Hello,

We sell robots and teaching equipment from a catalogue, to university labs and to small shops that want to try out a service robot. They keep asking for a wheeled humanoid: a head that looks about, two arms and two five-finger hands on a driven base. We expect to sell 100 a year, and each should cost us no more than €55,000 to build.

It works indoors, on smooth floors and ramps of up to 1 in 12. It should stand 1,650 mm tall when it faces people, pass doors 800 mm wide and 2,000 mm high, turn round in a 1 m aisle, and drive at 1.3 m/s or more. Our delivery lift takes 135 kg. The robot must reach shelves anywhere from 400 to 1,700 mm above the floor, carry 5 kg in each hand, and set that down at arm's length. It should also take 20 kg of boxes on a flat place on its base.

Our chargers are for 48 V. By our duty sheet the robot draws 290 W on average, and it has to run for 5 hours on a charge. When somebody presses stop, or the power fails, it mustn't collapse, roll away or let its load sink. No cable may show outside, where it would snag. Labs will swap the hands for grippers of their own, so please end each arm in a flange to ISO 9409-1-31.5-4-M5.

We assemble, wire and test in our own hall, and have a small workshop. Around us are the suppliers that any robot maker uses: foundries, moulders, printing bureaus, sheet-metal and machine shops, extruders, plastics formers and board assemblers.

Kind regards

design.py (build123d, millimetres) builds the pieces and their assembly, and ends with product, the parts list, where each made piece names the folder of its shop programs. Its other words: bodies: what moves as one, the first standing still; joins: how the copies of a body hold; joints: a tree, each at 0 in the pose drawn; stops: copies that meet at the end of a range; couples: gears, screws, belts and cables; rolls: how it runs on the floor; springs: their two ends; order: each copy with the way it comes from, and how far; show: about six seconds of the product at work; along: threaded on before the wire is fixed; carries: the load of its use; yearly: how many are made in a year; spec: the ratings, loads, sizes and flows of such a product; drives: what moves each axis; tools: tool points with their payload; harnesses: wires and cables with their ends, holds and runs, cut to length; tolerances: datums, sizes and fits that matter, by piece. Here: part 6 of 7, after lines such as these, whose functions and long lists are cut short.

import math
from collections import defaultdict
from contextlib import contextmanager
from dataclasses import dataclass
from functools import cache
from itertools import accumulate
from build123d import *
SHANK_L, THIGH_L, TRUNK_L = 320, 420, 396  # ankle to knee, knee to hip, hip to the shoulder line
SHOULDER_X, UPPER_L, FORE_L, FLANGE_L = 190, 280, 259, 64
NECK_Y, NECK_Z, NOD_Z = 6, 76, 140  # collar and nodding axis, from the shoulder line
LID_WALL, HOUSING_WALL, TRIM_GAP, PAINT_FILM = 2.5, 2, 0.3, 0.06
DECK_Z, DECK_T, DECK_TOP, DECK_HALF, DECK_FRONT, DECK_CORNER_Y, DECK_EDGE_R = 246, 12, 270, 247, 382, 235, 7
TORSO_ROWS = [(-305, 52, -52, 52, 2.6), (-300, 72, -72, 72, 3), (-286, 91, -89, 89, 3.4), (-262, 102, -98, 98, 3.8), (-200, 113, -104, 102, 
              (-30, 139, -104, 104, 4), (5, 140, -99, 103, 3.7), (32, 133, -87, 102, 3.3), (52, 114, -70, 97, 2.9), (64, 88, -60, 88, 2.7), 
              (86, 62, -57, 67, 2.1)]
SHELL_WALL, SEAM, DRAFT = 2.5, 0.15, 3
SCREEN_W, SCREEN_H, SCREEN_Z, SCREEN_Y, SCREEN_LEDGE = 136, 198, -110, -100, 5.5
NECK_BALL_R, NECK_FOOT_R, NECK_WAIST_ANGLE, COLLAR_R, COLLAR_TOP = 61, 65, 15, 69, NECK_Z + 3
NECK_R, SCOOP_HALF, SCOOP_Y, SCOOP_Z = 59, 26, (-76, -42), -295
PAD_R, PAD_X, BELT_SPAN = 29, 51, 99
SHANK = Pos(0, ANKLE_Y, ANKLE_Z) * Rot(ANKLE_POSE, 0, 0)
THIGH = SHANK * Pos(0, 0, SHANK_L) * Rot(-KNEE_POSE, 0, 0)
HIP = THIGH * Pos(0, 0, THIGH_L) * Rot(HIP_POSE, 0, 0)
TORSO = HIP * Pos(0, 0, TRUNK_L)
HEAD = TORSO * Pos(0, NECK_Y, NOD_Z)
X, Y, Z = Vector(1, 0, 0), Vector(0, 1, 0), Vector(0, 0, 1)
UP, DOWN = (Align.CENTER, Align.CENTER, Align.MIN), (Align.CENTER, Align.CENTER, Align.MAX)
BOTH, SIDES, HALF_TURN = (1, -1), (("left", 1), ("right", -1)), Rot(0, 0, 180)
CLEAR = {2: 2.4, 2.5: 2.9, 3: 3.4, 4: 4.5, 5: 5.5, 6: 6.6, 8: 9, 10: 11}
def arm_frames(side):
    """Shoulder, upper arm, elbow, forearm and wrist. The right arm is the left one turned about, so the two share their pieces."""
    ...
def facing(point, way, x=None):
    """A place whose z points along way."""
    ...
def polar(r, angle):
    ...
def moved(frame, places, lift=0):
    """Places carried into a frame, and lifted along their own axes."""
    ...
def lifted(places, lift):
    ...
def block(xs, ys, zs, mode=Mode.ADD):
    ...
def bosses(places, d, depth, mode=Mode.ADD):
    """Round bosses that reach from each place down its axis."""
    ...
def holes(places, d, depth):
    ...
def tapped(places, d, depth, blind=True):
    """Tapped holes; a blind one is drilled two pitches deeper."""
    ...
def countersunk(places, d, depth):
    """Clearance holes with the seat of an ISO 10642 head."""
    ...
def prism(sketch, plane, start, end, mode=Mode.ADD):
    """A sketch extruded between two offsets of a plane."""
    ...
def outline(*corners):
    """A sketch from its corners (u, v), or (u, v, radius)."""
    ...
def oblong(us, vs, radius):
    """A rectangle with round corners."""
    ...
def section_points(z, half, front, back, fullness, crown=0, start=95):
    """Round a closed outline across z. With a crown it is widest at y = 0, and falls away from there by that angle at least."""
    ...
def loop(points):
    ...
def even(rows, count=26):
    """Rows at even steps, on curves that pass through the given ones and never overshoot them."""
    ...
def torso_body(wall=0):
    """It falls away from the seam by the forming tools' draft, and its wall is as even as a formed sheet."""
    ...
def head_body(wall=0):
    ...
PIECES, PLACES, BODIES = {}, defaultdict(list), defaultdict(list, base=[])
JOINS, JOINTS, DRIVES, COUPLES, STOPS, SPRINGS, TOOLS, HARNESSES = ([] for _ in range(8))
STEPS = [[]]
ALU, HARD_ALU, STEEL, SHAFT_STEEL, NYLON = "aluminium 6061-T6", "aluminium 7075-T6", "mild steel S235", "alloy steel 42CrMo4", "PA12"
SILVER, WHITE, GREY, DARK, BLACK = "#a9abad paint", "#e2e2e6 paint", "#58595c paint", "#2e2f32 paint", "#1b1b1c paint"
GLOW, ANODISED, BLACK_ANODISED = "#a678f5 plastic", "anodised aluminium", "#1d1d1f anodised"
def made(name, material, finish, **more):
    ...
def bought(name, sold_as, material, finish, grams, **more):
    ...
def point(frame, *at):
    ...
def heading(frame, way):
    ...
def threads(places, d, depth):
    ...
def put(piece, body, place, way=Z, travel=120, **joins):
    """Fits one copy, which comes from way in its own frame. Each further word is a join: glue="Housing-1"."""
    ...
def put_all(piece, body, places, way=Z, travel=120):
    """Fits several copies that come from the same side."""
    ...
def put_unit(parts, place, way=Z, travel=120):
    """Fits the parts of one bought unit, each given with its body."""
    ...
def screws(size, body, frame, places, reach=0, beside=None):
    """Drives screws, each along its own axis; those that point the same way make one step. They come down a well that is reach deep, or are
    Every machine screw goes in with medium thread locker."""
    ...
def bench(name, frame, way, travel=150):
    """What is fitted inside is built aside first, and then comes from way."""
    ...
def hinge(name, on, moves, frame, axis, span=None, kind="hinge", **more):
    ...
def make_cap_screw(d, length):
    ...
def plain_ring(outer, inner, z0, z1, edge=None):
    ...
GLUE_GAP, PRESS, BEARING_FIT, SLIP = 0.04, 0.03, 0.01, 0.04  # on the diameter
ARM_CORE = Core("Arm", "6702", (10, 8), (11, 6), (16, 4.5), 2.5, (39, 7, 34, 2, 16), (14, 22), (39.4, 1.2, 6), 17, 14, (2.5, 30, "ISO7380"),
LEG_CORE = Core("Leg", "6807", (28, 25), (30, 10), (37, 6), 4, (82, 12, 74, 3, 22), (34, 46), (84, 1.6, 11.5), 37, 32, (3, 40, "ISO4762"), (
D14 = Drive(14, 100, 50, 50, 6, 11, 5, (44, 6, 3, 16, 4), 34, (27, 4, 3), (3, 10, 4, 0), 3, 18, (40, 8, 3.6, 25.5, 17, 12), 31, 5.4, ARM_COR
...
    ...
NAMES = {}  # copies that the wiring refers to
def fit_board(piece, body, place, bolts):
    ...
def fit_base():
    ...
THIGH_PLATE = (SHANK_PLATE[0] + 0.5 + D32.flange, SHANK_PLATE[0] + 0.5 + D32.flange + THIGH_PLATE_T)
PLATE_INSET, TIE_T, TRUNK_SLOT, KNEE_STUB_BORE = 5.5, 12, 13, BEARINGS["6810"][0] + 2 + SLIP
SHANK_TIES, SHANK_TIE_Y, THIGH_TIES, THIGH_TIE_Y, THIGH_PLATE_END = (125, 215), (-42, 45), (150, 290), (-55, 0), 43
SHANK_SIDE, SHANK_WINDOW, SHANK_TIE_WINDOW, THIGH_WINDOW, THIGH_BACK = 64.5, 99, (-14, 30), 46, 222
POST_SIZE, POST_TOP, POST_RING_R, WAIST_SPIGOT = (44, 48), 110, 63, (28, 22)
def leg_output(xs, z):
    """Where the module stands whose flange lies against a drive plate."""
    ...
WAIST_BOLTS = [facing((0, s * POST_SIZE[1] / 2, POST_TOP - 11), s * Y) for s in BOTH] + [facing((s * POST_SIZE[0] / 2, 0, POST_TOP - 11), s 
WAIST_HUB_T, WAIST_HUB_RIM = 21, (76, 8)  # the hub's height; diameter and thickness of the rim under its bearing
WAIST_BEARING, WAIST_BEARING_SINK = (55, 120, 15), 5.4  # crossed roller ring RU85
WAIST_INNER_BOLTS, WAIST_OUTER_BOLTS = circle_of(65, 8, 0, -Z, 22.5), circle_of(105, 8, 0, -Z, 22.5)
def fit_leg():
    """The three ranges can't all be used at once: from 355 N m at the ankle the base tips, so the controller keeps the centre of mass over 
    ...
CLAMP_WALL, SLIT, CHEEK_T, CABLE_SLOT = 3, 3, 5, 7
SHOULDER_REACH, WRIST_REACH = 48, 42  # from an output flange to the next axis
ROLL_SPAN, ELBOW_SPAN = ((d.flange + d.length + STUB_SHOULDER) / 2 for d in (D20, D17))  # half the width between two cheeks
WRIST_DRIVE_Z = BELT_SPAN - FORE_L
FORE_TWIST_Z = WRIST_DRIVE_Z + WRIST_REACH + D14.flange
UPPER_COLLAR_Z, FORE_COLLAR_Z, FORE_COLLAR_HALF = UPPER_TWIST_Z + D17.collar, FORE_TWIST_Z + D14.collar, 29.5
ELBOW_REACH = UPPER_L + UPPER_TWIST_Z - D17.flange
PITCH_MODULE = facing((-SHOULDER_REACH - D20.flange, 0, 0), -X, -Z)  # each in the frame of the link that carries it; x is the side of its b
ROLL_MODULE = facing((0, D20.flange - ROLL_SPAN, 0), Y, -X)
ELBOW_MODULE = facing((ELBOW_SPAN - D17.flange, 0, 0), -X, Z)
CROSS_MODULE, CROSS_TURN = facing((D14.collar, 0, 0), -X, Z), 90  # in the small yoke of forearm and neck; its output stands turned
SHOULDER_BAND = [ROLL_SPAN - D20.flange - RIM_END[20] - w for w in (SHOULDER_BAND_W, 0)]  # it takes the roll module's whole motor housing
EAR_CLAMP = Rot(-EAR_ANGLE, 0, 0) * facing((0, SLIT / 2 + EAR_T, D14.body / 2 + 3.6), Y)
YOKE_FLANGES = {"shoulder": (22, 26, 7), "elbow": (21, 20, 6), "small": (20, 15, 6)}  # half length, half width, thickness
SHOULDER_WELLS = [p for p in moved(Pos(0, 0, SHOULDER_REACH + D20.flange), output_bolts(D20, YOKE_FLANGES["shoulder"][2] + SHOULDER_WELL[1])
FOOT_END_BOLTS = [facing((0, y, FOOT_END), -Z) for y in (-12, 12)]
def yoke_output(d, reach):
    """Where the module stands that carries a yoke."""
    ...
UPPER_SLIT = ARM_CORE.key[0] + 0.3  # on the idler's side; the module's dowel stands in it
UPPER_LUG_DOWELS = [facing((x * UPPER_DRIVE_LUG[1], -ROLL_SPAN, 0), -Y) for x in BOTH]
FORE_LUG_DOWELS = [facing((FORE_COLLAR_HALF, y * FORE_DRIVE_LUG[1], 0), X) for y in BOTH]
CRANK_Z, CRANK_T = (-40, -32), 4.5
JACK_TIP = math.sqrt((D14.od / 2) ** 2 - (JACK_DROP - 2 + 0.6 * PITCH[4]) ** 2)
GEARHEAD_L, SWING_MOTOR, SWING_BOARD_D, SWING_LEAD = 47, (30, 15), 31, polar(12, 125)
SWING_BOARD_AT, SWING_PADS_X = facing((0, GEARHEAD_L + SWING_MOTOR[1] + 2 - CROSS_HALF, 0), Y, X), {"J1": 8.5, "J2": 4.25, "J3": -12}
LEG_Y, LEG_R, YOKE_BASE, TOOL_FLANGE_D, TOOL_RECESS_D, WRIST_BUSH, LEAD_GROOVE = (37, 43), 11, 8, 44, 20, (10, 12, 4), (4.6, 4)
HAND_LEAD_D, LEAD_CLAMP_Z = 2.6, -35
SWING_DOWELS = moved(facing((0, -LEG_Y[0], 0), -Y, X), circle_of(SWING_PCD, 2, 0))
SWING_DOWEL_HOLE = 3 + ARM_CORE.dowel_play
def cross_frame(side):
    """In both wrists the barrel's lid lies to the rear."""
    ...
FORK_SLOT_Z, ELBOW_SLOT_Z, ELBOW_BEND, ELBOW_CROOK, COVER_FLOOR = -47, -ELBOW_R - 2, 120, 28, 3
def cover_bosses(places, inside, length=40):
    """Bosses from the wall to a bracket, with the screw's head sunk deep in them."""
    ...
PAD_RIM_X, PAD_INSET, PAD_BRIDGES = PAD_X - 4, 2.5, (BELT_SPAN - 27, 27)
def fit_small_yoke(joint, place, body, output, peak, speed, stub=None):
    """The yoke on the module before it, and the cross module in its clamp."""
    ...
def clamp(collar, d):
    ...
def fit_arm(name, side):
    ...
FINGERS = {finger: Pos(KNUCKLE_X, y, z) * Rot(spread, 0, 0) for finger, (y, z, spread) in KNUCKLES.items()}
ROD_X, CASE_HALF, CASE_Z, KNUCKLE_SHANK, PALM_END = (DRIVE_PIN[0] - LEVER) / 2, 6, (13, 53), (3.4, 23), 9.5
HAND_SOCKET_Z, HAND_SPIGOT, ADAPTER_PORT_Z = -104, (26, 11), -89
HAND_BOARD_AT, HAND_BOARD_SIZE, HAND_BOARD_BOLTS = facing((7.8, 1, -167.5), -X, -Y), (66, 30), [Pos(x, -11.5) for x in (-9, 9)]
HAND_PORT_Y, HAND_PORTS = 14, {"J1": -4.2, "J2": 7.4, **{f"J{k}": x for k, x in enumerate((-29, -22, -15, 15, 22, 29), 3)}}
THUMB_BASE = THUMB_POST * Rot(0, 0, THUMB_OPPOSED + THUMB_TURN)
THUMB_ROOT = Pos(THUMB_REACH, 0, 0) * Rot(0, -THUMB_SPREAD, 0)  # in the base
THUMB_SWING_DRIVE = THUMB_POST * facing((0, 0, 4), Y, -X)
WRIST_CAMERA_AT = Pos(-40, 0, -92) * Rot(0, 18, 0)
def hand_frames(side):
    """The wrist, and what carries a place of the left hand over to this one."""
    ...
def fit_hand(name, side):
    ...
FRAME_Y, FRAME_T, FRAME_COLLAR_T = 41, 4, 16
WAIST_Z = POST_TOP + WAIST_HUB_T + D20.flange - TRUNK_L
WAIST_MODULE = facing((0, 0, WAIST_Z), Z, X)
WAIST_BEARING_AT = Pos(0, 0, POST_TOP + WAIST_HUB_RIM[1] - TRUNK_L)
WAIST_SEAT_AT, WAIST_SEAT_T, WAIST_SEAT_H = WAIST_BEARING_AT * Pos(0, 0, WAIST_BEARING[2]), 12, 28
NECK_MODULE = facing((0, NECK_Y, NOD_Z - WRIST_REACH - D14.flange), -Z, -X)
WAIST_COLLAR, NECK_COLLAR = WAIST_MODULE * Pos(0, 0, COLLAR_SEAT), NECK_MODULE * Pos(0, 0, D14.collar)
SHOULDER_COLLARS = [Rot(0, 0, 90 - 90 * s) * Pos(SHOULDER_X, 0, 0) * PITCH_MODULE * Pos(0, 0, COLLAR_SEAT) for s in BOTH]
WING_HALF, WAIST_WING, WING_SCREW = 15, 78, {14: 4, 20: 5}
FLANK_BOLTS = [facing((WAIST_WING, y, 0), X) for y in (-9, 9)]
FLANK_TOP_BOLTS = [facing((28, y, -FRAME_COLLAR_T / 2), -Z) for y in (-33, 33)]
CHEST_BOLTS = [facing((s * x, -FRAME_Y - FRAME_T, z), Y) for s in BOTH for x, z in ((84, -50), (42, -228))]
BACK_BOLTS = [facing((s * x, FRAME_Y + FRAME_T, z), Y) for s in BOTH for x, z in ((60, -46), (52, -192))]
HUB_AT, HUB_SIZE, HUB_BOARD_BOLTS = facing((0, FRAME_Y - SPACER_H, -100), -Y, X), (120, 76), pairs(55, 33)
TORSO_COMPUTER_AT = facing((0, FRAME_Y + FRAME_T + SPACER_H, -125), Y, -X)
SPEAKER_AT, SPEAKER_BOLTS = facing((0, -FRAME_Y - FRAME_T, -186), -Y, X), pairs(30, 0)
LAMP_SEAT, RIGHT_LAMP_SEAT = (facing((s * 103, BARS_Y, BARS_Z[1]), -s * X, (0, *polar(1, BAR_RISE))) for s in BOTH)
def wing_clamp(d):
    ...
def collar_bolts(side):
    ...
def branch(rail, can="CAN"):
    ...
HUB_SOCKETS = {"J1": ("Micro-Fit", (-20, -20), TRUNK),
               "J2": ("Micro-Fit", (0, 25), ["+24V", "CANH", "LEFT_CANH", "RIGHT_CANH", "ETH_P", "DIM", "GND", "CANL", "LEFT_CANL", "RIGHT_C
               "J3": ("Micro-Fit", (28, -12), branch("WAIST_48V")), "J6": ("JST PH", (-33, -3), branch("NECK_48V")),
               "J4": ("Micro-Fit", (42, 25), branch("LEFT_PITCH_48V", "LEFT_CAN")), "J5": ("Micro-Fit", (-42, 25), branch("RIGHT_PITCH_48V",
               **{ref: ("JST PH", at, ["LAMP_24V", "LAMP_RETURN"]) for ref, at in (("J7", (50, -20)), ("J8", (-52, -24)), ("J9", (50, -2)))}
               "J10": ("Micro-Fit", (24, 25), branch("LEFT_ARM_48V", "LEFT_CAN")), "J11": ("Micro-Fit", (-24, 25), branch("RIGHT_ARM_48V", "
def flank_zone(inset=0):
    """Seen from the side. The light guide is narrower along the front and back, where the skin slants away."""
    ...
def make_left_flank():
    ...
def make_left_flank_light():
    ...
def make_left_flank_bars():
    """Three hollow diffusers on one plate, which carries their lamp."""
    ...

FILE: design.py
def light_strip(body, outer, inner, x0):
    """An LED strip as it lies on the inside of a skin, between two outlines that are seen from the side."""
    with BuildPart() as part:
        add(body(SHELL_WALL))
        add(body(SHELL_WALL + STRIP_T), mode=Mode.SUBTRACT)
        prism(outer, Plane.YZ, x0, 200, Mode.INTERSECT)
        prism(inner, Plane.YZ, x0, 200, Mode.SUBTRACT)
    return part.part


SIDE_STRIP = "dotless side-bending COB LED strip 24 V, 5 W a metre, violet, 5 x {}, with leads"


@bought("Left flank strip", SIDE_STRIP.format(820), "polyimide and silicone", "white plastic", 10)
def make_left_flank_strip():
    with BuildSketch() as inside:
        add(flank_zone(7))
        Circle(D20.od / 2 + 3)
    return light_strip(torso_body, flank_zone(2.5), inside.sketch, 0)


@bought("Right flank strip", SIDE_STRIP.format(820), "polyimide and silicone", "white plastic", 10)
def make_right_flank_strip():
    return mirrored(make_left_flank_strip())


@made("Right flank", NYLON, GREY)
def make_right_flank():
    return mirrored(make_left_flank())


@made("Right flank light", NYLON, GLOW)
def make_right_flank_light():
    return mirrored(make_left_flank_light())


@made("Right flank bars", NYLON, GLOW)
def make_right_flank_bars():
    return mirrored(make_left_flank_bars())


# ---- Neck and head
NECK_YOKE = Rot(180, 0, 0)
HEAD_CHEEK = (D14.collar + D14.flange, D14.collar + D14.flange + 8)
SHELF_Z, SHELF_T, CAMERA_Y, CAMERA_SIZE = 134, 4, -64, (90, 25, 25)
SHELF_BOLTS = [Pos(sum(HEAD_CHEEK) / 2, y, SHELF_Z) for y in (-9, 9)]
HEAD_SHELL_BOLTS = pairs(68, 0, SHELF_Z)
CAMERA_BOLTS = [facing((x, CAMERA_Y, SHELF_Z + SHELF_T), -Z) for x in (-22.5, 22.5)]
CAMERA_Z = SHELF_Z + SHELF_T + CAMERA_SIZE[2] / 2
VISOR_SEAM = (Vector(0, -74, -2), Vector(0, -64.5, 148))  # behind the face light, from chin to temple
VISOR_WAY = (VISOR_SEAM[1] - VISOR_SEAM[0]).cross(-X).normalized()
VISOR_MAGNETS = [facing(VISOR_SEAM[0] * (1 - part) + VISOR_SEAM[1] * part + s * x * X, VISOR_WAY, s * X) for s in BOTH for x, part in ((38, 0.32), (54, 0.72))]
MAGNET = (6, 3)
NOD = (-10, 25)


@made("Head cheek", HARD_ALU, BLACK_ANODISED)
def make_head_cheek():
    thick = HEAD_CHEEK[1] - HEAD_CHEEK[0]
    with BuildPart() as part:
        with BuildSketch(Plane.YZ.offset(HEAD_CHEEK[0])):
            Circle(19)
            Rectangle(30, SHELF_Z, align=(Align.CENTER, Align.MIN))
            add(oblong((-CABLE_SLOT / 2, CABLE_SLOT / 2), (0, 95), 3.2), mode=Mode.SUBTRACT)
            Circle(D14.pilot / 2, mode=Mode.SUBTRACT)
        extrude(amount=thick)
        countersunk(moved(CROSS_MODULE, output_bolts(D14, thick)), 3, thick)
        holes(moved(CROSS_MODULE * Rot(0, 0, CROSS_TURN), output_dowels(D14, thick)), D14.dowel_hole, thick)
        tapped(SHELF_BOLTS, 4, 9)
    return part.part


@made("Camera carrier", ALU, BLACK_ANODISED)
def make_camera_carrier():
    half = [(32, CAMERA_Y - 8, 5), (32, -40, 10), (50, -16, 8), (74, -12, 5), (74, 16, 5)]
    with BuildPart() as part:
        prism(outline(*half, *[(-x, y, r) for x, y, r in half[::-1]]), Plane.XY, SHELF_Z, SHELF_Z + SHELF_T)
        holes(lifted(SHELF_BOLTS + HEAD_SHELL_BOLTS, SHELF_T), CLEAR[4], SHELF_T)
        holes(lifted(CAMERA_BOLTS, SHELF_T), CLEAR[3], SHELF_T)
    return part.part


@bought("Head camera", "stereo depth camera 90 x 25 x 25, GMSL2, 12 V 3 W over its coax", "aluminium and glass", "black plastic", 75, threads=threads(CAMERA_BOLTS, 3, 5))
def make_head_camera():
    w, d, h = CAMERA_SIZE
    with BuildPart() as part:
        prism(oblong((-w / 2, w / 2), (CAMERA_Z - h / 2, CAMERA_Z + h / 2), 12), Plane.XZ, -CAMERA_Y - d / 2, -CAMERA_Y + d / 2)
        holes([facing((x, CAMERA_Y - d / 2, CAMERA_Z), -Y) for x in (-28, -8, 10, 28)], 9, 0.8)
        holes(CAMERA_BOLTS, 3, 5)
    return part.part


@made("Neck sleeve", NYLON, SILVER)
def make_neck_sleeve():
    """A ball, on which the head nods; under it the neck draws in to a waist, and flares out onto the collar."""
    low, seats = COLLAR_TOP + 0.6 - NOD_Z, moved(NECK_YOKE, FOOT_END_BOLTS)
    with BuildPart() as part:
        for wall, mode in ((0, Mode.ADD), (2, Mode.SUBTRACT)):
            with BuildSketch(Plane.XZ):
                with BuildLine():
                    ball = CenterArc((0, 0), NECK_BALL_R - wall, -NECK_WAIST_ANGLE, 90 + NECK_WAIST_ANGLE)
                    waist = TangentArc(ball @ 0, (NECK_FOOT_R - 1.3 * wall, low), tangent=-(ball % 0))
                    Polyline(ball @ 1, (0, low), waist @ 1)
                make_face()
            revolve(axis=Axis.Z, mode=mode)
        cover_bosses(seats, Solid.make_sphere(NECK_BALL_R - 1))
        block((HEAD_CHEEK[0] - 3, HEAD_CHEEK[1] + 2), (-42, 32), (10, NECK_BALL_R), Mode.SUBTRACT)
    return part.part


@cache
def raised_collar():
    """Stands on the rim of the torso's shells, and runs out onto the shoulders."""
    foot = NECK_Z - 30
    with BuildPart() as shells:
        add(Solid.make_loft([loop(section_points(z + 0.4, half + 0.4, front - 0.4, back + 0.4, fullness, DRAFT)) for z, half, front, back, fullness in even(TORSO_ROWS, 32)]))
        block((-200, 200), (-200, 200), (foot - 5, NECK_Z + 1 + PAINT_FILM), Mode.INTERSECT)
    with BuildPart() as collar:
        with BuildSketch(Plane.XZ.offset(-NECK_Y)) as side:
            with BuildLine():
                ThreePointArc((COLLAR_R, COLLAR_TOP), (COLLAR_R + 2, NECK_Z - 13), (COLLAR_R + 7, foot))
                Polyline((COLLAR_R + 7, foot), (NECK_R, foot), (NECK_R, COLLAR_TOP), (COLLAR_R, COLLAR_TOP))
            make_face()
            fillet(side.vertices().sort_by_distance((COLLAR_R, COLLAR_TOP, 0))[0], 2.5)
        revolve(axis=Axis((0, NECK_Y, 0), Z))
        add(shells.part, mode=Mode.SUBTRACT)
    return collar.part


def collar_half(side):
    with BuildPart() as part:
        add(raised_collar())
        split(bisect_by=Plane((0, side * SEAM, 0), z_dir=side * Y))
    return part.part


@made("Front collar", NYLON, SILVER)
def make_front_collar():
    return collar_half(-1)


@made("Back collar", NYLON, SILVER)
def make_back_collar():
    return collar_half(1)


def visor_zone(out):
    """Seen from the side: the dark visor (out 0), or the visor with its light guide (out 1)."""
    return outline((-130, 6 - 8 * out), (-79 + 5 * out, 6 - 8 * out, 8 + 5 * out), (-70 + 5.5 * out, 156 - 8 * out, 30 - 5 * out), (32 + 4 * out, 158 - 8 * out, 26 + 7 * out), (70 + 8 * out, 230), (-130, 230))


@cache
def head_skin():
    with BuildPart() as skin:
        add(head_body())
        add(head_body(SHELL_WALL), mode=Mode.SUBTRACT)
        prism(outline((-120, -22), (-120, -60), (120, -60), (120, 34)), Plane.YZ, -120, 120, Mode.SUBTRACT)  # the jaw line
    return skin.part


@bought("Magnet", "neodymium disc magnet 6 x 3, N42, 9 N", "NdFeB, nickel plated", "nickel", 0.6)
def make_magnet():
    return plain_ring(MAGNET[0], 0, -MAGNET[1], 0)


def magnet_seats(side):
    """On the head shell (side 1) and, facing them, on the visor (-1)."""
    return [place * Pos(0, 0, -0.05) if side > 0 else place * Rot(180, 0, 0) for place in VISOR_MAGNETS]


@made("Head shell", NYLON, SILVER)
def make_head_shell():
    with BuildPart() as ledges:
        for s in BOTH:
            block((s * 62, s * 100), (-7, 7), (SHELF_Z - 12, SHELF_Z))
        add(head_body(SHELL_WALL / 2), mode=Mode.INTERSECT)
    with BuildPart() as part:
        add(head_skin())
        prism(visor_zone(1.01), Plane.YZ, -120, 120, Mode.SUBTRACT)
        holes([Rot(-angle, 0, 0) * Pos(0, 0, 30) for angle in NOD], 2 * NECK_BALL_R + 3, 70)
        add(ledges.part)
        holes(HEAD_SHELL_BOLTS, 5, 9)
        for place in magnet_seats(1):
            add(head_body(SHELL_WALL / 2) & place * Solid.make_box(40, 12, 5, Plane((-6, -6, -5))))
        holes(magnet_seats(1), MAGNET[0] + 0.2, MAGNET[1])
    return part.part


@made("Face light", NYLON, GLOW)
def make_face_light():
    with BuildPart() as part:
        add(head_skin())
        prism(visor_zone(1), Plane.YZ, -120, 120, Mode.INTERSECT)
        prism(visor_zone(0.01), Plane.YZ, -120, 120, Mode.SUBTRACT)
    return part.part


@bought("Face strip", SIDE_STRIP.format(720), "polyimide and silicone", "white plastic", 8)
def make_face_strip():
    return light_strip(head_body, visor_zone(0.8), visor_zone(0.2), -200)


@made("Visor", NYLON, "#48494b paint")
def make_visor():
    slot = lambda more: outline((-36 - more, CAMERA_Z - 11 - more, 10 + more), (36 + more, CAMERA_Z - 11 - more, 10 + more), (42 + more, CAMERA_Z + 11 + more, 5 + more), (-42 - more, CAMERA_Z + 11 + more, 5 + more))
    with BuildPart() as hood:
        prism(slot(2), Plane.XZ, CAMERA_SIZE[1] / 2 - CAMERA_Y + 0.5, 120)
        bosses(magnet_seats(-1), MAGNET[0] + 3, 40)
        add(head_body(SHELL_WALL / 2), mode=Mode.INTERSECT)
    with BuildPart() as part:
        add(head_skin())
        prism(visor_zone(0), Plane.YZ, -120, 120, Mode.INTERSECT)
        add(hood.part)
        prism(slot(0), Plane.XZ, 60, 130, Mode.SUBTRACT)
        holes(magnet_seats(-1), MAGNET[0] + 0.2, MAGNET[1])
    return part.part

def fit_torso():
    hinge("waist", "pelvis", "torso", TORSO * WAIST_MODULE, Z, (-90, 90))
    hinge("neck turn", "torso", "neck", TORSO * NECK_MODULE, -Z, (-90, 90))
    hinge("neck nod", "neck", "head", HEAD, X, NOD)

    def clamped(joint, d, place, collar, collar_at, output, peak, speed):
        module(joint, d, place, "torso", output, peak, speed)
        clamp(put(collar, "torso", TORSO * collar_at, Z, 70), d)
        screws(f"ISO4762 M{WING_SCREW[d.size]}x25", "torso", TORSO * collar_at, [wing_clamp(d)])

    with bench("waist module", TORSO, Z):
        clamped("waist", D20, TORSO * WAIST_MODULE, "Waist collar", WAIST_COLLAR, "pelvis", 100, 90)
        with bench("waist bearing", TORSO, -Z):
            put("Waist bearing seat", "torso", TORSO * WAIST_SEAT_AT)
            put_unit([("Waist bearing inner ring", "pelvis"), ("Waist bearing outer ring", "torso")], TORSO * WAIST_BEARING_AT, -Z, 40)
            put("Waist hub", "pelvis", HIP * Pos(0, 0, POST_TOP), -Z, 40)
            screws("ISO4762 M5x18", "pelvis", HIP * Pos(0, 0, POST_TOP), WAIST_INNER_BOLTS)
            screws("ISO4762 M5x18", "torso", TORSO * WAIST_BEARING_AT, lifted(WAIST_OUTER_BOLTS, -WAIST_BEARING_SINK))  # tightened once the frame stands, so that the ring centres itself on the module
        screws("ISO10642 M5x30", "pelvis", TORSO * WAIST_MODULE, output_bolts(D20, WAIST_HUB_T))
    screws("ISO10642 M6x16", "pelvis", HIP, WAIST_BOLTS)
    with bench("torso back plate", TORSO, Y):
        put("Torso back plate", "torso", TORSO)
        fit_board("Hub board", "torso", TORSO * HUB_AT, HUB_BOARD_BOLTS)
        put_all("Board spacer", "torso", moved(TORSO * TORSO_COMPUTER_AT, COMPUTER_BOLTS, -SPACER_H))
        put("Computer", "torso", TORSO * TORSO_COMPUTER_AT)
        screws("ISO4762 M3x16", "torso", TORSO * TORSO_COMPUTER_AT, lifted(COMPUTER_BOLTS, 3))
    for (name, side), collar_at in zip(SIDES, SHOULDER_COLLARS):
        with bench(f"{name} shoulder pitch module", TORSO, -Y):
            clamped(f"{name} shoulder pitch", D20, arm_frames(side)[0] * PITCH_MODULE, "Shoulder collar", collar_at, f"{name} shoulder", 110, 150)
    with bench("neck turn module", TORSO, -Y):
        clamped("neck turn", D14, TORSO * NECK_MODULE, "Neck collar", NECK_COLLAR, "neck", 6, 120)
    screws("ISO7380 M5x12", "torso", TORSO, collar_bolts(1))
    put("Torso front plate", "torso", TORSO, -Y)
    screws("ISO7380 M5x12", "torso", TORSO, collar_bolts(-1))
    put("Speaker", "torso", TORSO * SPEAKER_AT)
    screws("ISO4762 M4x8", "torso", TORSO * SPEAKER_AT, lifted(SPEAKER_BOLTS, 3))

    fit_small_yoke("neck nod", HEAD * NECK_YOKE, "neck", "head", 6, 120)
    put("Head cheek", "head", HEAD, X, 30)
    screws("ISO10642 M3x16", "head", HEAD * CROSS_MODULE, output_bolts(D14, HEAD_CHEEK[1] - HEAD_CHEEK[0]))
    with bench("chest", TORSO, -Y):
        chest = put("Chest shell", "torso", TORSO)
        put("Front collar", "torso", TORSO, Z, 40, glue=chest)
        put("Waist scoop", "torso", TORSO, (0, 1, 1), 30, glue=chest)
        ledge = put("Screen frame", "torso", TORSO, Y, glue=chest)
        inserts("torso", TORSO, CHEST_BOLTS, ledge)
        put("Chest screen", "torso", TORSO * facing((0, SCREEN_Y, SCREEN_Z), -Y, X), glue=ledge)
    screws("ISO4762 M4x10", "torso", TORSO, lifted(CHEST_BOLTS, FRAME_T), 2 * FRAME_Y + 10)
    with bench("back", TORSO, Y, 170):
        back = put("Back shell", "torso", TORSO)
        put("Back collar", "torso", TORSO, Z, 40, glue=back)
        for place in BACK_BOLTS:
            put("Screw well", "torso", TORSO * place, -Z, 60, glue=back)
    screws("ISO4762 M3x8", "torso", TORSO, lifted(BACK_BOLTS, COVER_FLOOR))
    bolts = moved(WAIST_COLLAR, FLANK_BOLTS, COVER_FLOOR) + moved(SHOULDER_COLLARS[0], FLANK_TOP_BOLTS, COVER_FLOOR)
    for name, side in SIDES:
        with bench(f"{name} flank", TORSO, side * X):
            flank = put(f"{name.title()} flank", "torso", TORSO)
            light = put(f"{name.title()} flank light", "torso", TORSO, side * X, glue=flank)
            put(f"{name.title()} flank strip", "torso", TORSO, -side * X, glue=light)
            bars = put(f"{name.title()} flank bars", "torso", TORSO, -side * X, glue=flank)
            NAMES[f"{name} flank lamp"] = put("Flank lamp", "torso", TORSO * (LAMP_SEAT if side > 0 else RIGHT_LAMP_SEAT), glue=bars)
        screws("ISO4762 M3x8", "torso", TORSO, bolts if side > 0 else across_x(bolts))


def fit_head():
    put("Neck sleeve", "neck", HEAD, Z, 220)
    screws("ISO4762 M3x8", "neck", HEAD * NECK_YOKE, lifted(FOOT_END_BOLTS, COVER_FLOOR))
    with bench("head shell", HEAD, Z, 170):
        shell = put("Head shell", "head", HEAD)
        inserts("head", HEAD, HEAD_SHELL_BOLTS, shell)
        magnets = [put("Magnet", "head", HEAD * place, Z, 8, glue=shell) for place in magnet_seats(1)]
    with bench("camera carrier", HEAD, Z):
        put("Camera carrier", "head", HEAD)
        put("Head camera", "head", HEAD)
        screws("ISO4762 M3x8", "head", HEAD, lifted(CAMERA_BOLTS, SHELF_T))
    screws("ISO4762 M4x12", "head", HEAD, lifted(SHELF_BOLTS, SHELF_T))
    screws("ISO4762 M4x10", "head", HEAD, lifted(HEAD_SHELL_BOLTS, SHELF_T))
    way = Vector(0, -1, 0.4).normalized()
    with bench("visor", HEAD, way, 220):
        light = put("Face light", "head", HEAD)
        put("Face strip", "head", HEAD, -way, 220, glue=light)
        visor = put("Visor", "head", HEAD, way, 220, glue=light)
        JOINS.extend([put("Magnet", "head", HEAD * place, Z, 8, glue=visor), other, "magnet"] for place, other in zip(magnet_seats(-1), magnets))


# ---- Wiring
# Rails: BATTERY 48 V, 40 A from the pack, switched on by the main switch. DRIVES 48 V behind two contactors in series, fused 10 A to each wheel and 20 A to the trunk.
#   +24V 6 A from the converter, for both computers and the upper lamps, and fused 2 A as AUX_24V for coils, lidar, obstacle camera and light bars. Each hand makes +8V, 3 A.
# The stop button's two contacts each break one contactor's coil: all drives lose their supply and their spring-applied brakes fall in.
# The second contactor closes late, once a resistor across it has charged the drives' capacitors; the stop button's second contact opens that way too.
# A chopper on DRIVES, fed by that rail alone, switches the braking resistor in above 56 V: it takes 670 W when the contactors are open or the pack is full.
# Every module's motor and brake are soldered to its own driver board, which also carries the sensors of both encoders.
# The trunk (48 V, 24 V, CAN, single-pair Ethernet) loops through ankle, knee and hip to the hub.
# The hub's fuses stand in holders: 2 A for the neck, and 5 A each for the waist, both shoulder pitch modules (4.2 A at rated torque and full speed) and the rest of each arm.
# The bus (48 V, CAN) goes on from board to board through each hollow shaft, and ends at the hand board, which fuses its input, six servos and the wrist camera.
# The wheel drives have their own drivers; each wrist's swing motor has a driver board on its back, with the encoder's sensor. Each computer feeds its own fan.
# Free lengths of each harness, from one end or hold to the next:
FREE_LENGTHS = {
    "shoulder roll bus": (85, 145, 29), "arm twist bus": (125, 45), "elbow bus": (160, 70), "forearm twist bus": (105, 36), "wrist pitch bus": (90, 18),
    "wrist swing bus": (99, 50, 95), "swing motor": (19,), "hand bus": (55, 155), "wrist camera": (105,), "index lead": (26,), "middle lead": (37,), "ring lead": (32,), "little lead": (25,),
    "thumb swing lead": (26,), "thumb lead": (90,), "motor 32": (55,), "brake 32": (32,), "motor 20": (32,), "brake 20": (20,), "motor 14": (31,), "brake 14": (20,),
    "motor 17": (32,), "brake 17": (20,), "battery": (265,), "contactor 1": (195,), "coil 1": (135,), "contactor 2": (225,), "coil 2": (130,), "converter": (240,),
    "wheel left": (195,), "wheel right": (195,), "lidar": (280, 96, 135, 140, 235), "obstacle camera": (260, 96, 135, 140, 200), "braking resistor": (165,),
    "stop button": (270, 100, 135, 240), "charge socket": (280, 100, 135, 235), "light bar left": (315, 100, 140, 230), "light bar right": (295, 100, 140, 230),
    "platform computer": (275,), "main switch": (180, 340), "ankle trunk": (235, 125), "knee bus": (290, 105, 70), "hip trunk": (205, 135, 165, 200), "waist trunk": (300,),
    "waist bus": (105,), "neck turn bus": (200,), "shoulder pitch bus": (75,), "flank lamp": (135,), "flank strip": (115,), "torso computer": (125,), "speaker": (245,),
    "screen": (230,), "neck nod bus": (88, 18), "head": (105, 185, 390, 135, 210)}


@bought("Tie mount", "adhesive cable tie mount 13 x 13", "PA6", "black plastic", 0.3)
def make_tie_mount():
    with BuildPart() as part:
        Box(13, 13, 1.2, align=UP)
        Box(9, 4, MOUNT_H, align=UP)
        block((-2, 2), (-2, 2), (1.2, MOUNT_H - 1.2), Mode.SUBTRACT)
    return part.part


MOUNT_H, TRUNK_D, PHASE_COLOURS = 4, 6.8, ("brown", "black", "grey")
EARLY = {"after": "@neck turn module"}  # plugged or tied while the torso's frame is still open
PICO_LOCK = {"amps": 5, "mm2": 0.5}  # the bus's plugs: Molex Pico-Lock 2.0, 250 V
FACE_STRIP_LEAD, FLANK_STRIP_LEAD = (74, 10, 154), (90, 0, -272)


def step_of(copy, steps):
    for k, entry in enumerate(steps):
        found = step_of(copy, entry["steps"]) if "steps" in entry else (steps, k) if copy in entry["put"] else None
        if found:
            return found


def tied(copy, frame, at, along):
    return {"tie": copy, "at": point(frame, *at), "along": heading(frame, along)}


def mounted(host, body, frame, at, up, along, bundle, comes=Z, after=None):
    """A tie on a mount, which is stuck to its host as soon as that, or the copy named after, is in."""
    place = frame * facing(at, up, along)
    mount = put("Tie mount", body, place, comes, 12, glue=host)
    steps, k = step_of(after or host, STEPS[0])
    steps.insert(k + 1, STEPS[0].pop())
    return tied(mount, place, (0, 0, MOUNT_H + bundle / 2), X)


def socket(board, ref, **more):
    return {"board": board, "ref": ref, **more}


def outlet(copy, by, frame, at, out, row=X):
    return {"on": copy, "by": by, "at": point(frame, *at), "out": heading(frame, out), "row": heading(frame, row)}


def way(frame, *spots):
    return [spot if isinstance(spot, dict) else point(frame, *spot) for spot in spots]


def cores(nets, far_nets, power, amps, signal="AWG28 PTFE", ends="ab"):
    """Wires from pin to like pin."""
    wires = []
    for pin, (net, far) in enumerate(zip(nets, far_nets), 1):
        if net:
            colour = next((c for tail, c in (("CANH", "yellow"), ("CANL", "green"), ("_P", "white"), ("_N", "blue")) if net.endswith(tail)), "orange" if net.startswith(("SERVO", "DIM", "ENABLE")) else None)
            kind = f"{signal} {colour}" if colour else f"{power} {'black' if net.endswith(('GND', 'RETURN')) else 'red'}"
            wires.append([net if net == far else f"{net}>{far}", f"{ends[0]}.{pin}", f"{ends[1]}.{pin}", kind, 0.05 if colour else amps])
    return wires


def screened_pairs(wires):
    """Where a harness carries Ethernet, each of its data pairs is a twisted pair in a screen, whose drain wire is crimped with a GND wire. Gives the other wires, and these cables."""
    if not any(wire[0].endswith("_P") for wire in wires):
        return wires, []
    highs, lows = ([wire for wire in wires if wire[0].endswith(tails)] for tails in (("_P", "CANH"), ("_N", "CANL")))
    cables = [{"kind": "2x0.08 screened twisted pair, thin PTFE robot cable", "d": 2, "from": "a", "to": "b", "cores": [[net, a[2:], b[2:], kind.split()[-1], amps] for net, a, b, kind, amps in pair]} for pair in zip(highs, lows)]
    return [wire for wire in wires if wire not in highs + lows], cables


def harness(name, after, ends, wires, *runs, cover=None):
    """Each run lists ends by their letter, points, and holds."""
    lengths = iter(FREE_LENGTHS.get(name) or FREE_LENGTHS.get(name.partition(" ")[2], ()))
    holds, laid = {}, []
    for run in runs:
        via = []
        for k, spot in enumerate(run, 1):
            if isinstance(spot, dict):
                key = next((key for key, hold in holds.items() if hold is spot), f"hold{len(holds) + 1}")
                holds[key], spot = spot, key
            via += [spot, next(lengths, 0)] if isinstance(spot, str) and k < len(run) else [spot]
        laid.append({"via": via, "cover": cover} if cover else via)
    wires, cables = screened_pairs(wires)
    HARNESSES.append({"name": name, "after": after, "ends": dict(zip("abcd", ends)), "holds": holds, "runs": laid, "wires": wires, "cables": cables})


def link(name, after, start, end, wires, spots, cover=None):
    harness(name, after, (start, end), wires, ["a", *spots, "b"], cover=cover)


def wire_module(joint):
    """The leads rise through a hole in the board, which relieves them, and arch over to their pads."""
    d, place, board, coils, brake = MODULES[joint].values()
    name, leg, r = joint.replace(" ", "-"), d is D32, d.core.lead_r
    arch = lambda angle: way(place, (*polar(r, angle), d.board_z - 1), (*polar(r, angle), d.board_top + 0.5), (*polar(r - 0.5, angle - 15), d.board_top + 0.72 * d.core.board[2]))
    phases = [[f"PHASE_{p}", f"a.{pin}", f"b.{pin}", f"{'AWG18' if leg else 'AWG24'} PTFE {colour}", 7 if leg else round(d.size / 6, 1)] for pin, (p, colour) in enumerate(zip("ABC", PHASE_COLOURS), 1)]
    link(f"{name} motor {d.size}", board, outlet(coils, "lead", place, (*polar(max(r + leg, d.motor[3] / 2 + 2.8), LEAD_ANGLE), d.coil_end), Z), socket(board, "J3"), phases, arch(LEAD_ANGLE))
    link(f"{name} brake {d.size}", board, outlet(brake, "lead", place, (*polar(r, BRAKE_LEAD_ANGLE), d.brake_end), Z), socket(board, "J4"),
         cores(*[["+48V", "BRAKE"]] * 2, "AWG28 PTFE", 0.19 if leg else 0.06), arch(BRAKE_LEAD_ANGLE))


def through(joint, y=0):
    """Down a module's hollow shaft, from its board to its flange."""
    d, place = MODULES[joint]["drive"], MODULES[joint]["place"]
    return way(place, (0, y, d.board_z - d.core.tube[1] / 2), (0, y, d.board_z / 2), (0, y, 2))


def bus_socket(joint, ref, **more):
    return socket(MODULES[joint]["board"], ref, **more) | ({} if MODULES[joint]["drive"] is D32 else PICO_LOCK)


def bus_cores(amps, nets=BUS, size=22, far_nets=BUS):
    return cores(nets, far_nets, f"AWG{size} flex PTFE", amps, "AWG26 flex PTFE")


def chain(joint, to, wires, spots, y=0, cover="twisted"):
    """From one module's board through its hollow shaft to the next one's."""
    link(f"{to} bus", f"@{to} module", bus_socket(joint, "J2", after=MODULES[joint]["board"]), bus_socket(to, "J1", fitted_in_place=True), wires, through(joint, y) + spots, cover)


def small_yoke_way(joint, body, frame):
    hold = mounted(NAMES[f"{joint} yoke"], body, frame, (-13.4, 0, WRIST_REACH - YOKE_FLANGES["small"][2]), -Z, -X, 2.6)
    return way(frame, (0, 0, 38), (-4, 0, 32), hold, (-21, 0, 28))


def wire_arm(name, side):
    shoulder, upper, elbow, fore, wrist = arm_frames(side)
    own = lambda piece: f"{piece}-{1 if side > 0 else 2}"
    pitch, roll, twist, bend, turn, nod = (f"{name} {joint}" for joint in ("shoulder pitch", "shoulder roll", "arm twist", "elbow", "forearm twist", "wrist pitch"))
    feed, lid_x = "J10" if side > 0 else "J11", PITCH_MODULE.position.X - D20.length
    in_yoke = mounted(own("Shoulder yoke"), f"{name} shoulder", shoulder, (YOKE_FLANGES["shoulder"][2] - SHOULDER_REACH, 20, 0), X, Y, 2.6, X)
    link(f"{roll} bus", f"@{roll} module", socket(NAMES["Hub board"], feed, keyed="by its label", **EARLY), bus_socket(roll, "J1", fitted_in_place=True), bus_cores(4.8, HUB_SOCKETS[feed][2]),
         way(TORSO, (side * 26, -2, -70), (side * 40, -12, -45)) + [mounted(NAMES[f"{pitch} lid"], "torso", shoulder, (lid_x, -side * 8, -14), -X, (0, side * 8, 14), 2.6) | EARLY]
         + way(shoulder, (lid_x - 2, 0, -1)) + through(pitch) + way(shoulder, (-43, 0.5, 0), (-37, 5, 0), in_yoke, (-34, 31, 0), (-29, 37, 0)), "twisted")
    chain(roll, twist, bus_cores(4.5), way(upper, (0, -49.5, -2), (0, -52, -10), tied(own("Shoulder drive cheek"), upper, (2.3, -49, -30), -Z), (0, -45, -44), (0, -36, -51)))
    chain(twist, bend, bus_cores(4), way(elbow, (0, 0, 150), tied(own("Elbow yoke"), elbow, (0, 3.8, 80), -Z), (-10, 0, 56), (-21, 0, 38), (-26, 0, 28)))
    chain(bend, turn, bus_cores(2.4), way(fore, (36, 0, -2), (38.5, 0, -9), tied(own("Elbow drive cheek"), fore, (37, 2.4, -34), -Z), (34, 0, -50), (27, 0, -58.5)))
    chain(turn, nod, bus_cores(1.8, size=24), small_yoke_way(nod, f"{name} lower forearm", fore * Pos(0, 0, WRIST_DRIVE_Z)))
    driver, pad, cross = NAMES[f"{name} swing board"], own("Forearm pad"), cross_frame(side)
    upper_tie, lower_tie = (tied(pad, wrist, (PAD_RIM_X, 0, z), -Z) for z in PAD_BRIDGES)
    harness(f"{name} wrist swing bus", own("Belt case"), (bus_socket(nod, "J2", after=MODULES[nod]["board"]), socket(driver, "J1", after=driver)), bus_cores(1.6, size=26),
            ["a", *way(MODULES[nod]["place"], (-1.6, 0, D14.board_top + 1.3)), *through(nod), *way(wrist, (40, 0, BELT_SPAN), (45.5, 0, BELT_SPAN - 3), (47.5, 0, BELT_SPAN - 10)), upper_tie],
            [upper_tie, lower_tie, *way(wrist, (47.5, 0, 10), (44, 0, 2)), *way(cross, (34, -1, 0), (23, -1, 0), (17.6, 6, 0), (17.4, 27, 0), (14, 32.5, 0)), "b"], cover="twisted")
    HARNESSES[-1]["runs"][0]["dressed"] = True
    phases = [[f"PHASE_{p}", f"a.{pin}", f"b.{pin}", f"AWG28 PTFE {colour}", 1] for pin, (p, colour) in enumerate(zip("ABC", PHASE_COLOURS), 1)]
    link(f"{name} swing motor", driver, outlet(NAMES[f"{name} swing actuator"], "lead", cross * SWING_BOARD_AT, (*SWING_LEAD, -2), Z), socket(driver, "J3"), phases,
         way(cross * SWING_BOARD_AT, (*SWING_LEAD, 1.5), (-9, 5, 4.2)))


def wire_hand(name, side):
    (wrist, handed), board, driver, cross = hand_frames(side), NAMES[f"{name} hand board"], NAMES[f"{name} swing board"], cross_frame(side)
    in_left = lambda frame, *spots: [point(handed(frame * Pos(*spot)), 0, 0, 0) for spot in spots]
    over = lambda ref, z: (5.2, HAND_BOARD_AT.position.Y - side * HAND_PORTS[ref], z)
    groove, floor = LEG_Y[1] - LEAD_GROOVE[1] + HAND_LEAD_D / 2, YOKE_BASE - FLANGE_L - 1.8
    clamp = {"by": NAMES[f"{name} wrist cable cover"], "at": point(wrist, 0, side * groove, LEAD_CLAMP_Z), "along": heading(wrist, -Z)}
    link(f"{name} hand bus", f"@{name} hand", socket(driver, "J2", after=driver), socket(board, "J1", fitted_in_place=True, **PICO_LOCK), bus_cores(0.6, size=26, far_nets=branch("BUS_48V")),
         [*way(cross, (0, LEG_Y[0], 0)), *in_left(Pos(), (0, LEG_Y[1], 0), (0, LEG_Y[1] + 1.6, -7), (0, groove, -22)), clamp,
          *in_left(Pos(), (0, groove, -46), (0, LEG_Y[0] - 2, floor + 1.5), (0, 20, floor), (0, 5, floor - 1), (1, 0, -68), (3, 1, -95), (4.5, 2, -116), over("J1", -138))], "sleeve")
    link(f"{name} wrist camera", NAMES[f"{name} hand adapter"], outlet(NAMES[f"{name} wrist camera"], "lead", wrist * WRIST_CAMERA_AT, (0, 0, 5), X, Y), socket(board, "J2"),
         cores(*[branch("PORT_2")] * 2, "AWG28 PTFE", 0.25), in_left(Pos(), (-16, 0, ADAPTER_PORT_Z), (-4, -1, -92), (2, -3, -105), (4.5, -3, -118), over("J2", -140)), "sleeve")
    ports = dict(zip(("little", "thumb swing", "ring", "thumb", "middle", "index"), [f"J{k}" for k in range(3, 9)][::side]))

    def servo(part, after, start, *spots):
        ref = ports[part]
        link(f"{name} {part} lead", after, start, socket(board, ref, keyed="by its length", fitted_in_place=part == "thumb"), cores(*[[f"PORT_{ref[1]}", "GND", f"SERVO_{ref[1]}"]] * 2, "AWG30 flex PTFE", 0.3, "AWG30 flex PTFE"),
             [*spots, *in_left(Pos(), over(ref, -147.5))])

    for finger, frame in FINGERS.items():
        y = (point(frame, 0, 0, CASE_Z[1])[1] + over(ports[finger], 0)[1]) / 2
        servo(finger, f"@{name} {finger} finger", outlet(NAMES[f"{name} {finger} finger"], "lead", handed(frame), (ROD_X + 1, 0, CASE_Z[1]), Z, Y), *in_left(Pos(), (1, y, -146)))
    thumb, root = f"@{name} thumb swing", THUMB_BASE * THUMB_ROOT
    servo("thumb swing", thumb, outlet(NAMES[f"{name} thumb swing"], "lead", handed(THUMB_SWING_DRIVE * facing((ROD_X - 1, -CASE_HALF, 41), -Y, Z)), (0, 0, 0), Z), *in_left(Pos(), (0.5, 19, -141)))
    servo("thumb", thumb, outlet(NAMES[f"{name} thumb"], "lead", handed(root * facing((-ROD_X - CASE_HALF, -3, -35), -X, Z)), (0, 0, 0), Z), *in_left(root, (-3.5, -3, -30), (-5.5, -3, -15)),
          *in_left(THUMB_BASE, (12, -2.4, -8.5), (0, -4.5, -8), (-8, -4, -8)), *in_left(Pos(), (1, -17, -139)))


def trunk_cores(size=20, amps=4.5):
    return cores(TRUNK, TRUNK, f"AWG{size} flex PTFE", amps)


def wire_leg():
    ankle, hip, hub = MODULES["ankle"]["board"], MODULES["hip"]["board"], NAMES["Hub board"]
    link("ankle trunk", "@deck", socket(NAMES["Power board"], "J8"), socket(ankle, "J1"), trunk_cores(),
         way(Pos(), (20, 104, 110), (-30, 122, 210), mounted("Deck plate-1", "base", Pos(), (TRUNK_HOLE[0], 82, DECK_Z), -Z, -Y, TRUNK_D), (TRUNK_HOLE[0], 54, 244), (-50, 47, 275), (-54, 40, 300)), "braid")
    ties = [mounted(f"Shank tie-{k}", "shank", SHANK, (x, SHANK_TIE_WINDOW[0], z), Y, Z, TRUNK_D) for k, x, z in zip((1, 2), (20, -20), SHANK_TIES)]
    chain("ankle", "knee", trunk_cores(), way(SHANK, (63, 0, 3), (71, 0, 18), (71, 0, 45), (70, 0, 74), (60, 0, 94), (38, 4, 104), *ties, (-36, -2, 252)), cover="braid")
    clips = [mounted("Thigh drive plate-1", "thigh", THIGH, (sum(THIGH_PLATE) / 2 + 2, -TRUNK_SLOT / 2, z), Y, Z, TRUNK_D, Y) for z in (70, 200)]
    clips += [(93, 0, 245), (93, 0, 315), mounted("Thigh drive plate-1", "thigh", THIGH, (sum(THIGH_PLATE) / 2 + 2, -TRUNK_SLOT / 2, THIGH_L - 65), Y, Z, TRUNK_D, Y)]
    link("hip trunk", "@hip module", socket(MODULES["knee"]["board"], "J2", after=MODULES["knee"]["board"]), socket(hip, "J2", after=hip), trunk_cores(),
         through("knee") + way(THIGH, (78, 0, 4), (86, 0, 20), *clips, (86, 0, THIGH_L - 20), (78, 0, THIGH_L - 4)) + through("hip")[::-1], "braid")
    link("waist trunk", "@torso back plate", socket(hip, "J1", after="@hip module"), socket(hub, "J1", fitted_in_place=True), trunk_cores(22, 3.5),
         way(HIP, (-38, 0, 54), (-27, 0, 58), (-10, 0, 59), (0, 0, 75), (0, 0, 110)) + through("waist")[::-1] + way(TORSO, (0, 0, -168), (-3, -8, -145), (-14, -10, -126), (-20, 0, -120)))

def wire_torso():
    hub, computer, top = NAMES["Hub board"], "Computer-2", TORSO_COMPUTER_AT.position.Z + COMPUTER_SIZE[1] / 2
    nets = {ref: row[2] for ref, row in HUB_SOCKETS.items()}
    port = lambda by, x: outlet(computer, by, TORSO, (x, 72, top), Z)

    def feed(joint, ref, amps, *spots):
        link(f"{joint} bus", "@neck turn module", socket(hub, ref, keyed="by its label"), bus_socket(joint, "J1"), bus_cores(amps, nets[ref], 22 if amps > 2 else 24), way(TORSO, *spots), "twisted")

    feed("waist", "J3", 2.6, (30, -2, -116), (41, 0, -155), (37, 0, -177))
    feed("neck turn", "J6", 0.9, (-33, 6, -101), (-36, -22, -70), (-32, -20, -10), (-36, 2, 22), (-32, 6, 37))
    for (name, side), ref, lamp in zip(SIDES, ("J4", "J5"), ("J7", "J8")):
        feed(f"{name} shoulder pitch", ref, 4.2, (side * 45, 0, -73), (side * 56, -2, -54), (side * 58, 0, -35))
        sheet, x = NAMES[f"{name} flank lamp"], side * (LAMP_SEAT.position.X - STRIP_T)
        link(f"{name} flank lamp", "@neck turn module", socket(hub, lamp, keyed="by its length"), outlet(sheet, "lead", TORSO, (x, 20, -157), -side * X, Z),
             cores(nets[lamp], nets[lamp], "AWG26 PTFE", 0.25), way(TORSO, (side * 54, 5, -122), (side * 64, -25, -135), (side * 78, 10, -156)))
        link(f"{name} flank strip", sheet, outlet(sheet, "solder", TORSO, (x, 0, -183), -side * X, Y), outlet(f"{name.title()} flank strip-1", "lead", TORSO, (side * FLANK_STRIP_LEAD[0], *FLANK_STRIP_LEAD[1:]), (-side, 0, 0.5), Y),
             cores(nets[lamp], nets[lamp], "AWG26 PTFE", 0.17), way(TORSO, (side * 94, -8, -190), (side * 92, -22, -212), (side * 84, -6, -255)))
    link("torso computer", "@neck turn module", socket(hub, "J2"), port("Micro-Fit 2x6", 0), cores(nets["J2"], nets["J2"], "AWG20 PTFE", 2.5, "AWG26 PTFE"),
         way(TORSO, (0, 1, -68), (0, 6, -48), (0, 42, -38), (0, 67, -46)), "braid")
    link("speaker", "Speaker-1", port("JST PH 2", -22), outlet("Speaker-1", "lead", TORSO * SPEAKER_AT, (-10, 18, 10), Y), cores(*[["SOUND", "SOUND_RETURN"]] * 2, "AWG24 PTFE", 1),
         way(TORSO, (-22, 66, -46), (-20, 35, -35), (-14, -15, -52), (-10, -30, -110), (-10, -52, -148)), "twisted")
    link("screen", "Speaker-1", port("USB-C", 28), outlet("Chest screen-1", "USB-C", TORSO, (20, SCREEN_Y + 9, -110), Y), [],
         way(TORSO, (28, 64, -26), (26, 35, -16), (22, -8, -40), (20, -14, -85), (20, -42, -109)))
    HARNESSES[-1]["cables"] = [{"kind": "USB cable", "d": 3.5, "from": "a", "to": "b", "amps": 1}]
    neck, cheek = HEAD * NECK_YOKE, sum(HEAD_CHEEK) / 2
    chain("neck turn", "neck nod", bus_cores(0.5, size=26), small_yoke_way("neck nod", "neck", neck), y=-1.5)
    below = mounted("Torso back plate-1", "torso", TORSO, (-52, FRAME_Y, -30), -Y, Z, 2.3)
    above = tied("Head cheek-1", HEAD, (cheek, -2.3, 70), Z)
    below.update(EARLY)
    harness("head", "@camera carrier", (port("SMA", -38) | EARLY, outlet("Head camera-1", "U.FL", HEAD, (30, CAMERA_Y + CAMERA_SIZE[1] / 2, CAMERA_Z), Y, Z) | {"exit": heading(HEAD, X)},
                                        socket(hub, "J9", keyed="by its length", **EARLY), outlet("Face strip-1", "JST SH 2", HEAD, FACE_STRIP_LEAD, -X, Y)),
            cores(nets["J9"], nets["J9"], "AWG28 flex PTFE", 0.15, ends="cd"),
            ["a", *way(TORSO, (-38, 68, -36), (-38, 44, -36), (-46, 28, -52)), below], ["c", *way(TORSO, (44, 6, -98), (10, -16, -80), (-30, -8, -60), (-40, 14, -58)), below],
            [below, *way(TORSO, (-40, 28, -5), (-8, 10, 14), (0, NECK_Y + 1.5, 32)), *through("neck turn", 1.5),
             *way(neck, (-1, -3, 37), (-8, -4, 32), (-28, -5, 32), (-42, 0, 18), (-40, 0, 3), (-30, 0, 0), (28, 0, 0)), *way(HEAD, (36, 0, 2), (39, 0, 14)), above],
            [above, *way(HEAD, (32, 0, 90), (28, -22, 104), (50, -36, 122), (54, -42, 138), (46, -49, 149)), "b"], [above, *way(HEAD, (31, 1, 89), (20, 22, 118), (14, 20, 146), (10, -12, 160), (50, 10, 162)), "d"])
    HARNESSES[-1]["cables"] = [{"kind": "flex micro coax, 50 ohm", "d": 1.4, "from": "a", "to": "b", "amps": 0.25}]


def wire_base():
    board, world = NAMES["Power board"], Pos()
    nets = {ref: row[2] for ref, row in POWER_SOCKETS.items()}
    back = BATTERY_Y + BATTERY_SIZE[1] / 2
    on_chassis = lambda host, *place: mounted(host, "base", world, *place, after="Deck post-1")  # once it is welded and coated

    def feed(name, ref, end, size, amps, *spots, after=board, cover=None):
        x, y, _ = point(POWER_BOARD_AT, *POWER_SOCKETS[ref][1], 0)
        link(name, after, socket(board, ref, keyed="by its label"), end, cores(nets[ref], nets[ref], size, amps, "AWG26 PTFE"), way(world, (x, y, 92), *spots), cover)

    def forward(side, z, bundle):
        """On the sloping edges of the cross walls, clear of the sprung wheel drives, and on along the side wall, clear of the battery's way."""
        (x0, z0), (x1, z1) = CROSS_SLOPE
        ties = [on_chassis(f"Chassis cross wall-{k}", (side * (x0 + (z - z0) * (x1 - x0) / (z1 - z0)), s * CROSS_Y, z), (side * (z0 - z1), 0, x1 - x0), -Y, bundle) for k, s in enumerate(BOTH, 1)]
        return [*ties, (side * 140, -100, z + 3), on_chassis(f"Chassis side wall-{1 if side > 0 else 2}", (side * WALL_X, -165, z), -side * X, -Y, bundle)]

    def on_bridge(side):
        return on_chassis("Front castor bridge-1", (side * 122, FRONT_CASTOR[1] + 37, CASTOR_H + SHEET_T), Z, (-side, -0.5, 0), 3.4)

    feed("battery", "J1", outlet("Battery-1", "XT60", world, (-70, back, 138), Y), "AWG12 silicone", 29, (-60, 115, 128), (-70, 40, 138))
    for k, (at, main, coil) in enumerate(zip(CONTACTORS_AT, ("J2", "J3"), ("J9", "J10")), 1):
        x, y, _ = at.position
        feed(f"contactor {k}", main, outlet(f"Contactor-{k}", "lead", at, (0, 0, 48), Z, Y), "AWG12 silicone", 26, (-68 + 22 * k, 138 + 12 * k, 125), (x + 25, y + 8, 125))
        feed(f"coil {k}", coil, outlet(f"Contactor-{k}", "lead", at, (20, 0, 36), X, Y), "AWG24 PTFE", 0.13, (x + 48, (y + 174) / 2, 92))
    feed("converter", "J5", outlet("Converter-1", "lead", CONVERTER_AT, (-25, -39, 16), -Y), "AWG18 PTFE", 5, (-10, 76, 105), (70, 68, 80), (100, 85, 55), cover="sleeve")
    for (name, side), ref in zip(SIDES, ("J6", "J7")):
        feed(f"wheel {name}", ref, outlet(f"Wheel drive case-{1 if side > 0 else 2}", "Micro-Fit 2x3", world, (side * 35, 0, AXLE_Z + 30), Z), "AWG20 silicone", 4, (side * 30 + 12, 66, 140), (side * 35, 18, 146), cover="twisted")
    feed("lidar", "J14", outlet("Lidar-1", "JST PH 4", LIDAR_AT, (0, 25, 10), Y) | {"keyed": "by its label"}, "AWG26 PTFE", 0.15, (-10, 140, 140), (-110, 80, 118), *forward(-1, 121, 3.4), on_bridge(-1), (-30, -265, 150), cover="sleeve")
    feed("obstacle camera", "J15", outlet("Obstacle camera-1", "JST PH 4", WINDOW_AT, (0, 15, -14), -Z) | {"keyed": "by its label"}, "AWG26 PTFE", 0.2, (40, 140, 140), (110, 84, 112), *forward(1, 121, 3.4),
         on_bridge(1), (40, -285, 105), (5, -315, 120), cover="sleeve")
    feed("braking resistor", "J17", outlet("Braking resistor-1", "lead", RESISTOR_AT, (RESISTOR_SIZE[0] / 2, 0, 16), X, Y), "AWG18 silicone", 2, (84, 170, 100), (96, 205, 62))
    feed("stop button", "J11", outlet("Stop switch-1", "ferrule", STOP_AT, (0, 0, -26), -Z), "AWG24 PTFE", 0.13, (-50, 160, 150), (-120, 90, 140), *forward(-1, 135, 3), (-115, -270, 160), cover="sleeve")
    feed("charge socket", "J4", outlet("Charge socket-1", "solder", CHARGE_AT, (0, 0, -26), -Z), "AWG16 silicone", 12, (-30, 72, 120), (100, 82, 124), (130, 70, 126), *forward(1, 135, 5.8), (118, -265, 150))
    for (name, side), ref, lamp in zip(SIDES, ("J12", "J13"), (BAR_LAMP_AT, RIGHT_BAR_LAMP_AT)):
        feed(f"light bar {name}", ref, outlet(NAMES[f"{name.title()} light bar"], "lead", lamp * BAR_LAMP_LEAD, (0, 0, 0), Z) | {"pitch": 5}, "AWG26 PTFE", 0.1, (side * 30 - 10, 160, 160), (side * 130, 85, 152),
             *forward(side, 149, 1.7), (side * 190, -250, 120))
    feed("platform computer", "J16", outlet("Computer-1", "Micro-Fit 2x6", PLATFORM_COMPUTER_AT, (20, -COMPUTER_SIZE[1] / 2, 25), -Y), "AWG20 PTFE", 2,
         (38, 130, 150), (22, 118, 220), (20, 120, 262), (20, 132, 280), after="@deck", cover="braid")
    link("main switch", "@deck", outlet("Battery-1", "JST PH 2", world, (-30, back, 145), Y), outlet("Main switch-1", "ferrule", MAIN_SWITCH_AT, (0, 0, -26), -Z), cores(*[["WAKE", "WAKE_RETURN"]] * 2, "AWG24 PTFE", 0.05),
         way(world, (-28, -40, 170), mounted("Deck plate-1", "base", world, (0, 60, DECK_Z), -Z, Y, 1.7), (-6, 92, 241), (-20, 114, 244), (-22, 122, 290), (-70, 150, 370), (-10, 180, 400)))


# ---- The order of assembly
fit_base()
fit_leg()
fit_torso()
fit_head()
for arm_name, arm_side in SIDES:
    fit_arm(arm_name, arm_side)
    fit_hand(arm_name, arm_side)
    wire_arm(arm_name, arm_side)
    wire_hand(arm_name, arm_side)
for module_name in MODULES:
    wire_module(module_name)
wire_base()
wire_leg()
wire_torso()


# ---- Close tolerances: each pair of dowel holes is finished on the mill, and placed from the pilot between them
def dowel_holes(places, d, core=ARM_CORE):
    return [{"at": point(p, 0, 0, -1), "d": d, "size": "H7", "position": core.dowel_zone} for p in places]


def dowelled(d, output, face, pilot, more):
    """A piece on a module's output. Its datums are its seat at the height face, its pilot (diameter, height) and one dowel hole."""
    pins, line = moved(output, output_dowels(d, 2 - d.flange - face)), output * Rot(0, 0, d.dowels[3])
    datums = [point(line, pilot[0] / 2 + 1.5, 0, face), point(line, pilot[0] / 2, 0, pilot[1]), point(pins[0], d.dowel_hole / 2, 0, -1)]
    return {"datums": datums, "features": [*dowel_holes(pins, d.dowel_hole, d.core), *more]}


def flange_tolerances(d):
    spigot = d.pilot - GLUE_GAP
    return dowelled(d, Pos(), 0, (spigot, 2), [{"at": [spigot / 2, 0, 2], "size": "h7"}])


def link_tolerances(d, output, more=()):
    return dowelled(d, output, -d.flange, (d.pilot, -d.flange - 1), more)


TOLERANCES = {
    **{f"Output flange {d.size}": flange_tolerances(d) for d in (D14, D17, D20, D32)},
    "Wrist drive flange": flange_tolerances(D14),
    "Shank drive plate": link_tolerances(D32, leg_output(SHANK_PLATE, 0)),
    "Thigh drive plate": link_tolerances(D32, leg_output(THIGH_PLATE, 0), dowel_holes(moved(leg_output(THIGH_PLATE, THIGH_L), output_dowels(D32, THIGH_PLATE_T)), D32.dowel_hole, LEG_CORE)),
    "Waist hub": link_tolerances(D20, Pos(0, 0, WAIST_HUB_T + D20.flange)),
    "Shoulder yoke": link_tolerances(D20, yoke_output(D20, SHOULDER_REACH)),
    "Elbow yoke": link_tolerances(D17, yoke_output(D17, ELBOW_REACH)),
    "Small yoke": link_tolerances(D14, yoke_output(D14, WRIST_REACH)),
    "Head cheek": link_tolerances(D14, CROSS_MODULE * Rot(0, 0, CROSS_TURN)),
    "Shoulder drive cheek": link_tolerances(D20, ROLL_MODULE, dowel_holes(moved(Pos(0, 0, UPPER_COLLAR_Z), UPPER_LUG_DOWELS, CHEEK_T), D20.dowel_hole)),
    "Elbow drive cheek": link_tolerances(D17, ELBOW_MODULE, dowel_holes(moved(Pos(0, 0, FORE_COLLAR_Z), FORE_LUG_DOWELS, CRANK_T), D17.dowel_hole)),
    "Upper arm collar": {"features": dowel_holes(UPPER_LUG_DOWELS, D20.dowels[0])},
    "Forearm collar": {"features": dowel_holes(FORE_LUG_DOWELS, D17.dowels[0])},
    "Wrist drive leg": {"features": dowel_holes(lifted(SWING_DOWELS, 3), SWING_DOWEL_HOLE)},
}


def placed(piece, shape):
    return [place * shape for place in PLACES[piece]]


if __name__ == "__main__":
    assembly = Compound(children=[
        *placed("Chassis floor", make_chassis_floor()),  # Chassis floor
        *placed("Chassis side wall", make_chassis_side_wall()),  # Chassis side wall
        *placed("Chassis cross wall", make_chassis_cross_wall()),  # Chassis cross wall
        *placed("Castor rib", make_castor_rib()),  # Castor rib
        *placed("Front castor bridge", make_front_castor_bridge()),  # Front castor bridge
        *placed("Rear castor bridge", make_rear_castor_bridge()),  # Rear castor bridge
        *placed("Lid tab", make_lid_tab()),  # Lid tab
        *placed("Skirt tab", make_skirt_tab()),  # Skirt tab
        *placed("Castor wheel", make_castor_wheel()),  # Castor wheel
        *placed("Castor plate", make_castor_plate()),  # Castor plate
        *placed("Castor fork", make_castor_fork()),  # Castor fork
        *placed("Cap screw M6x12", make_cap_screw(6, 12)),  # Cap screw M6x12
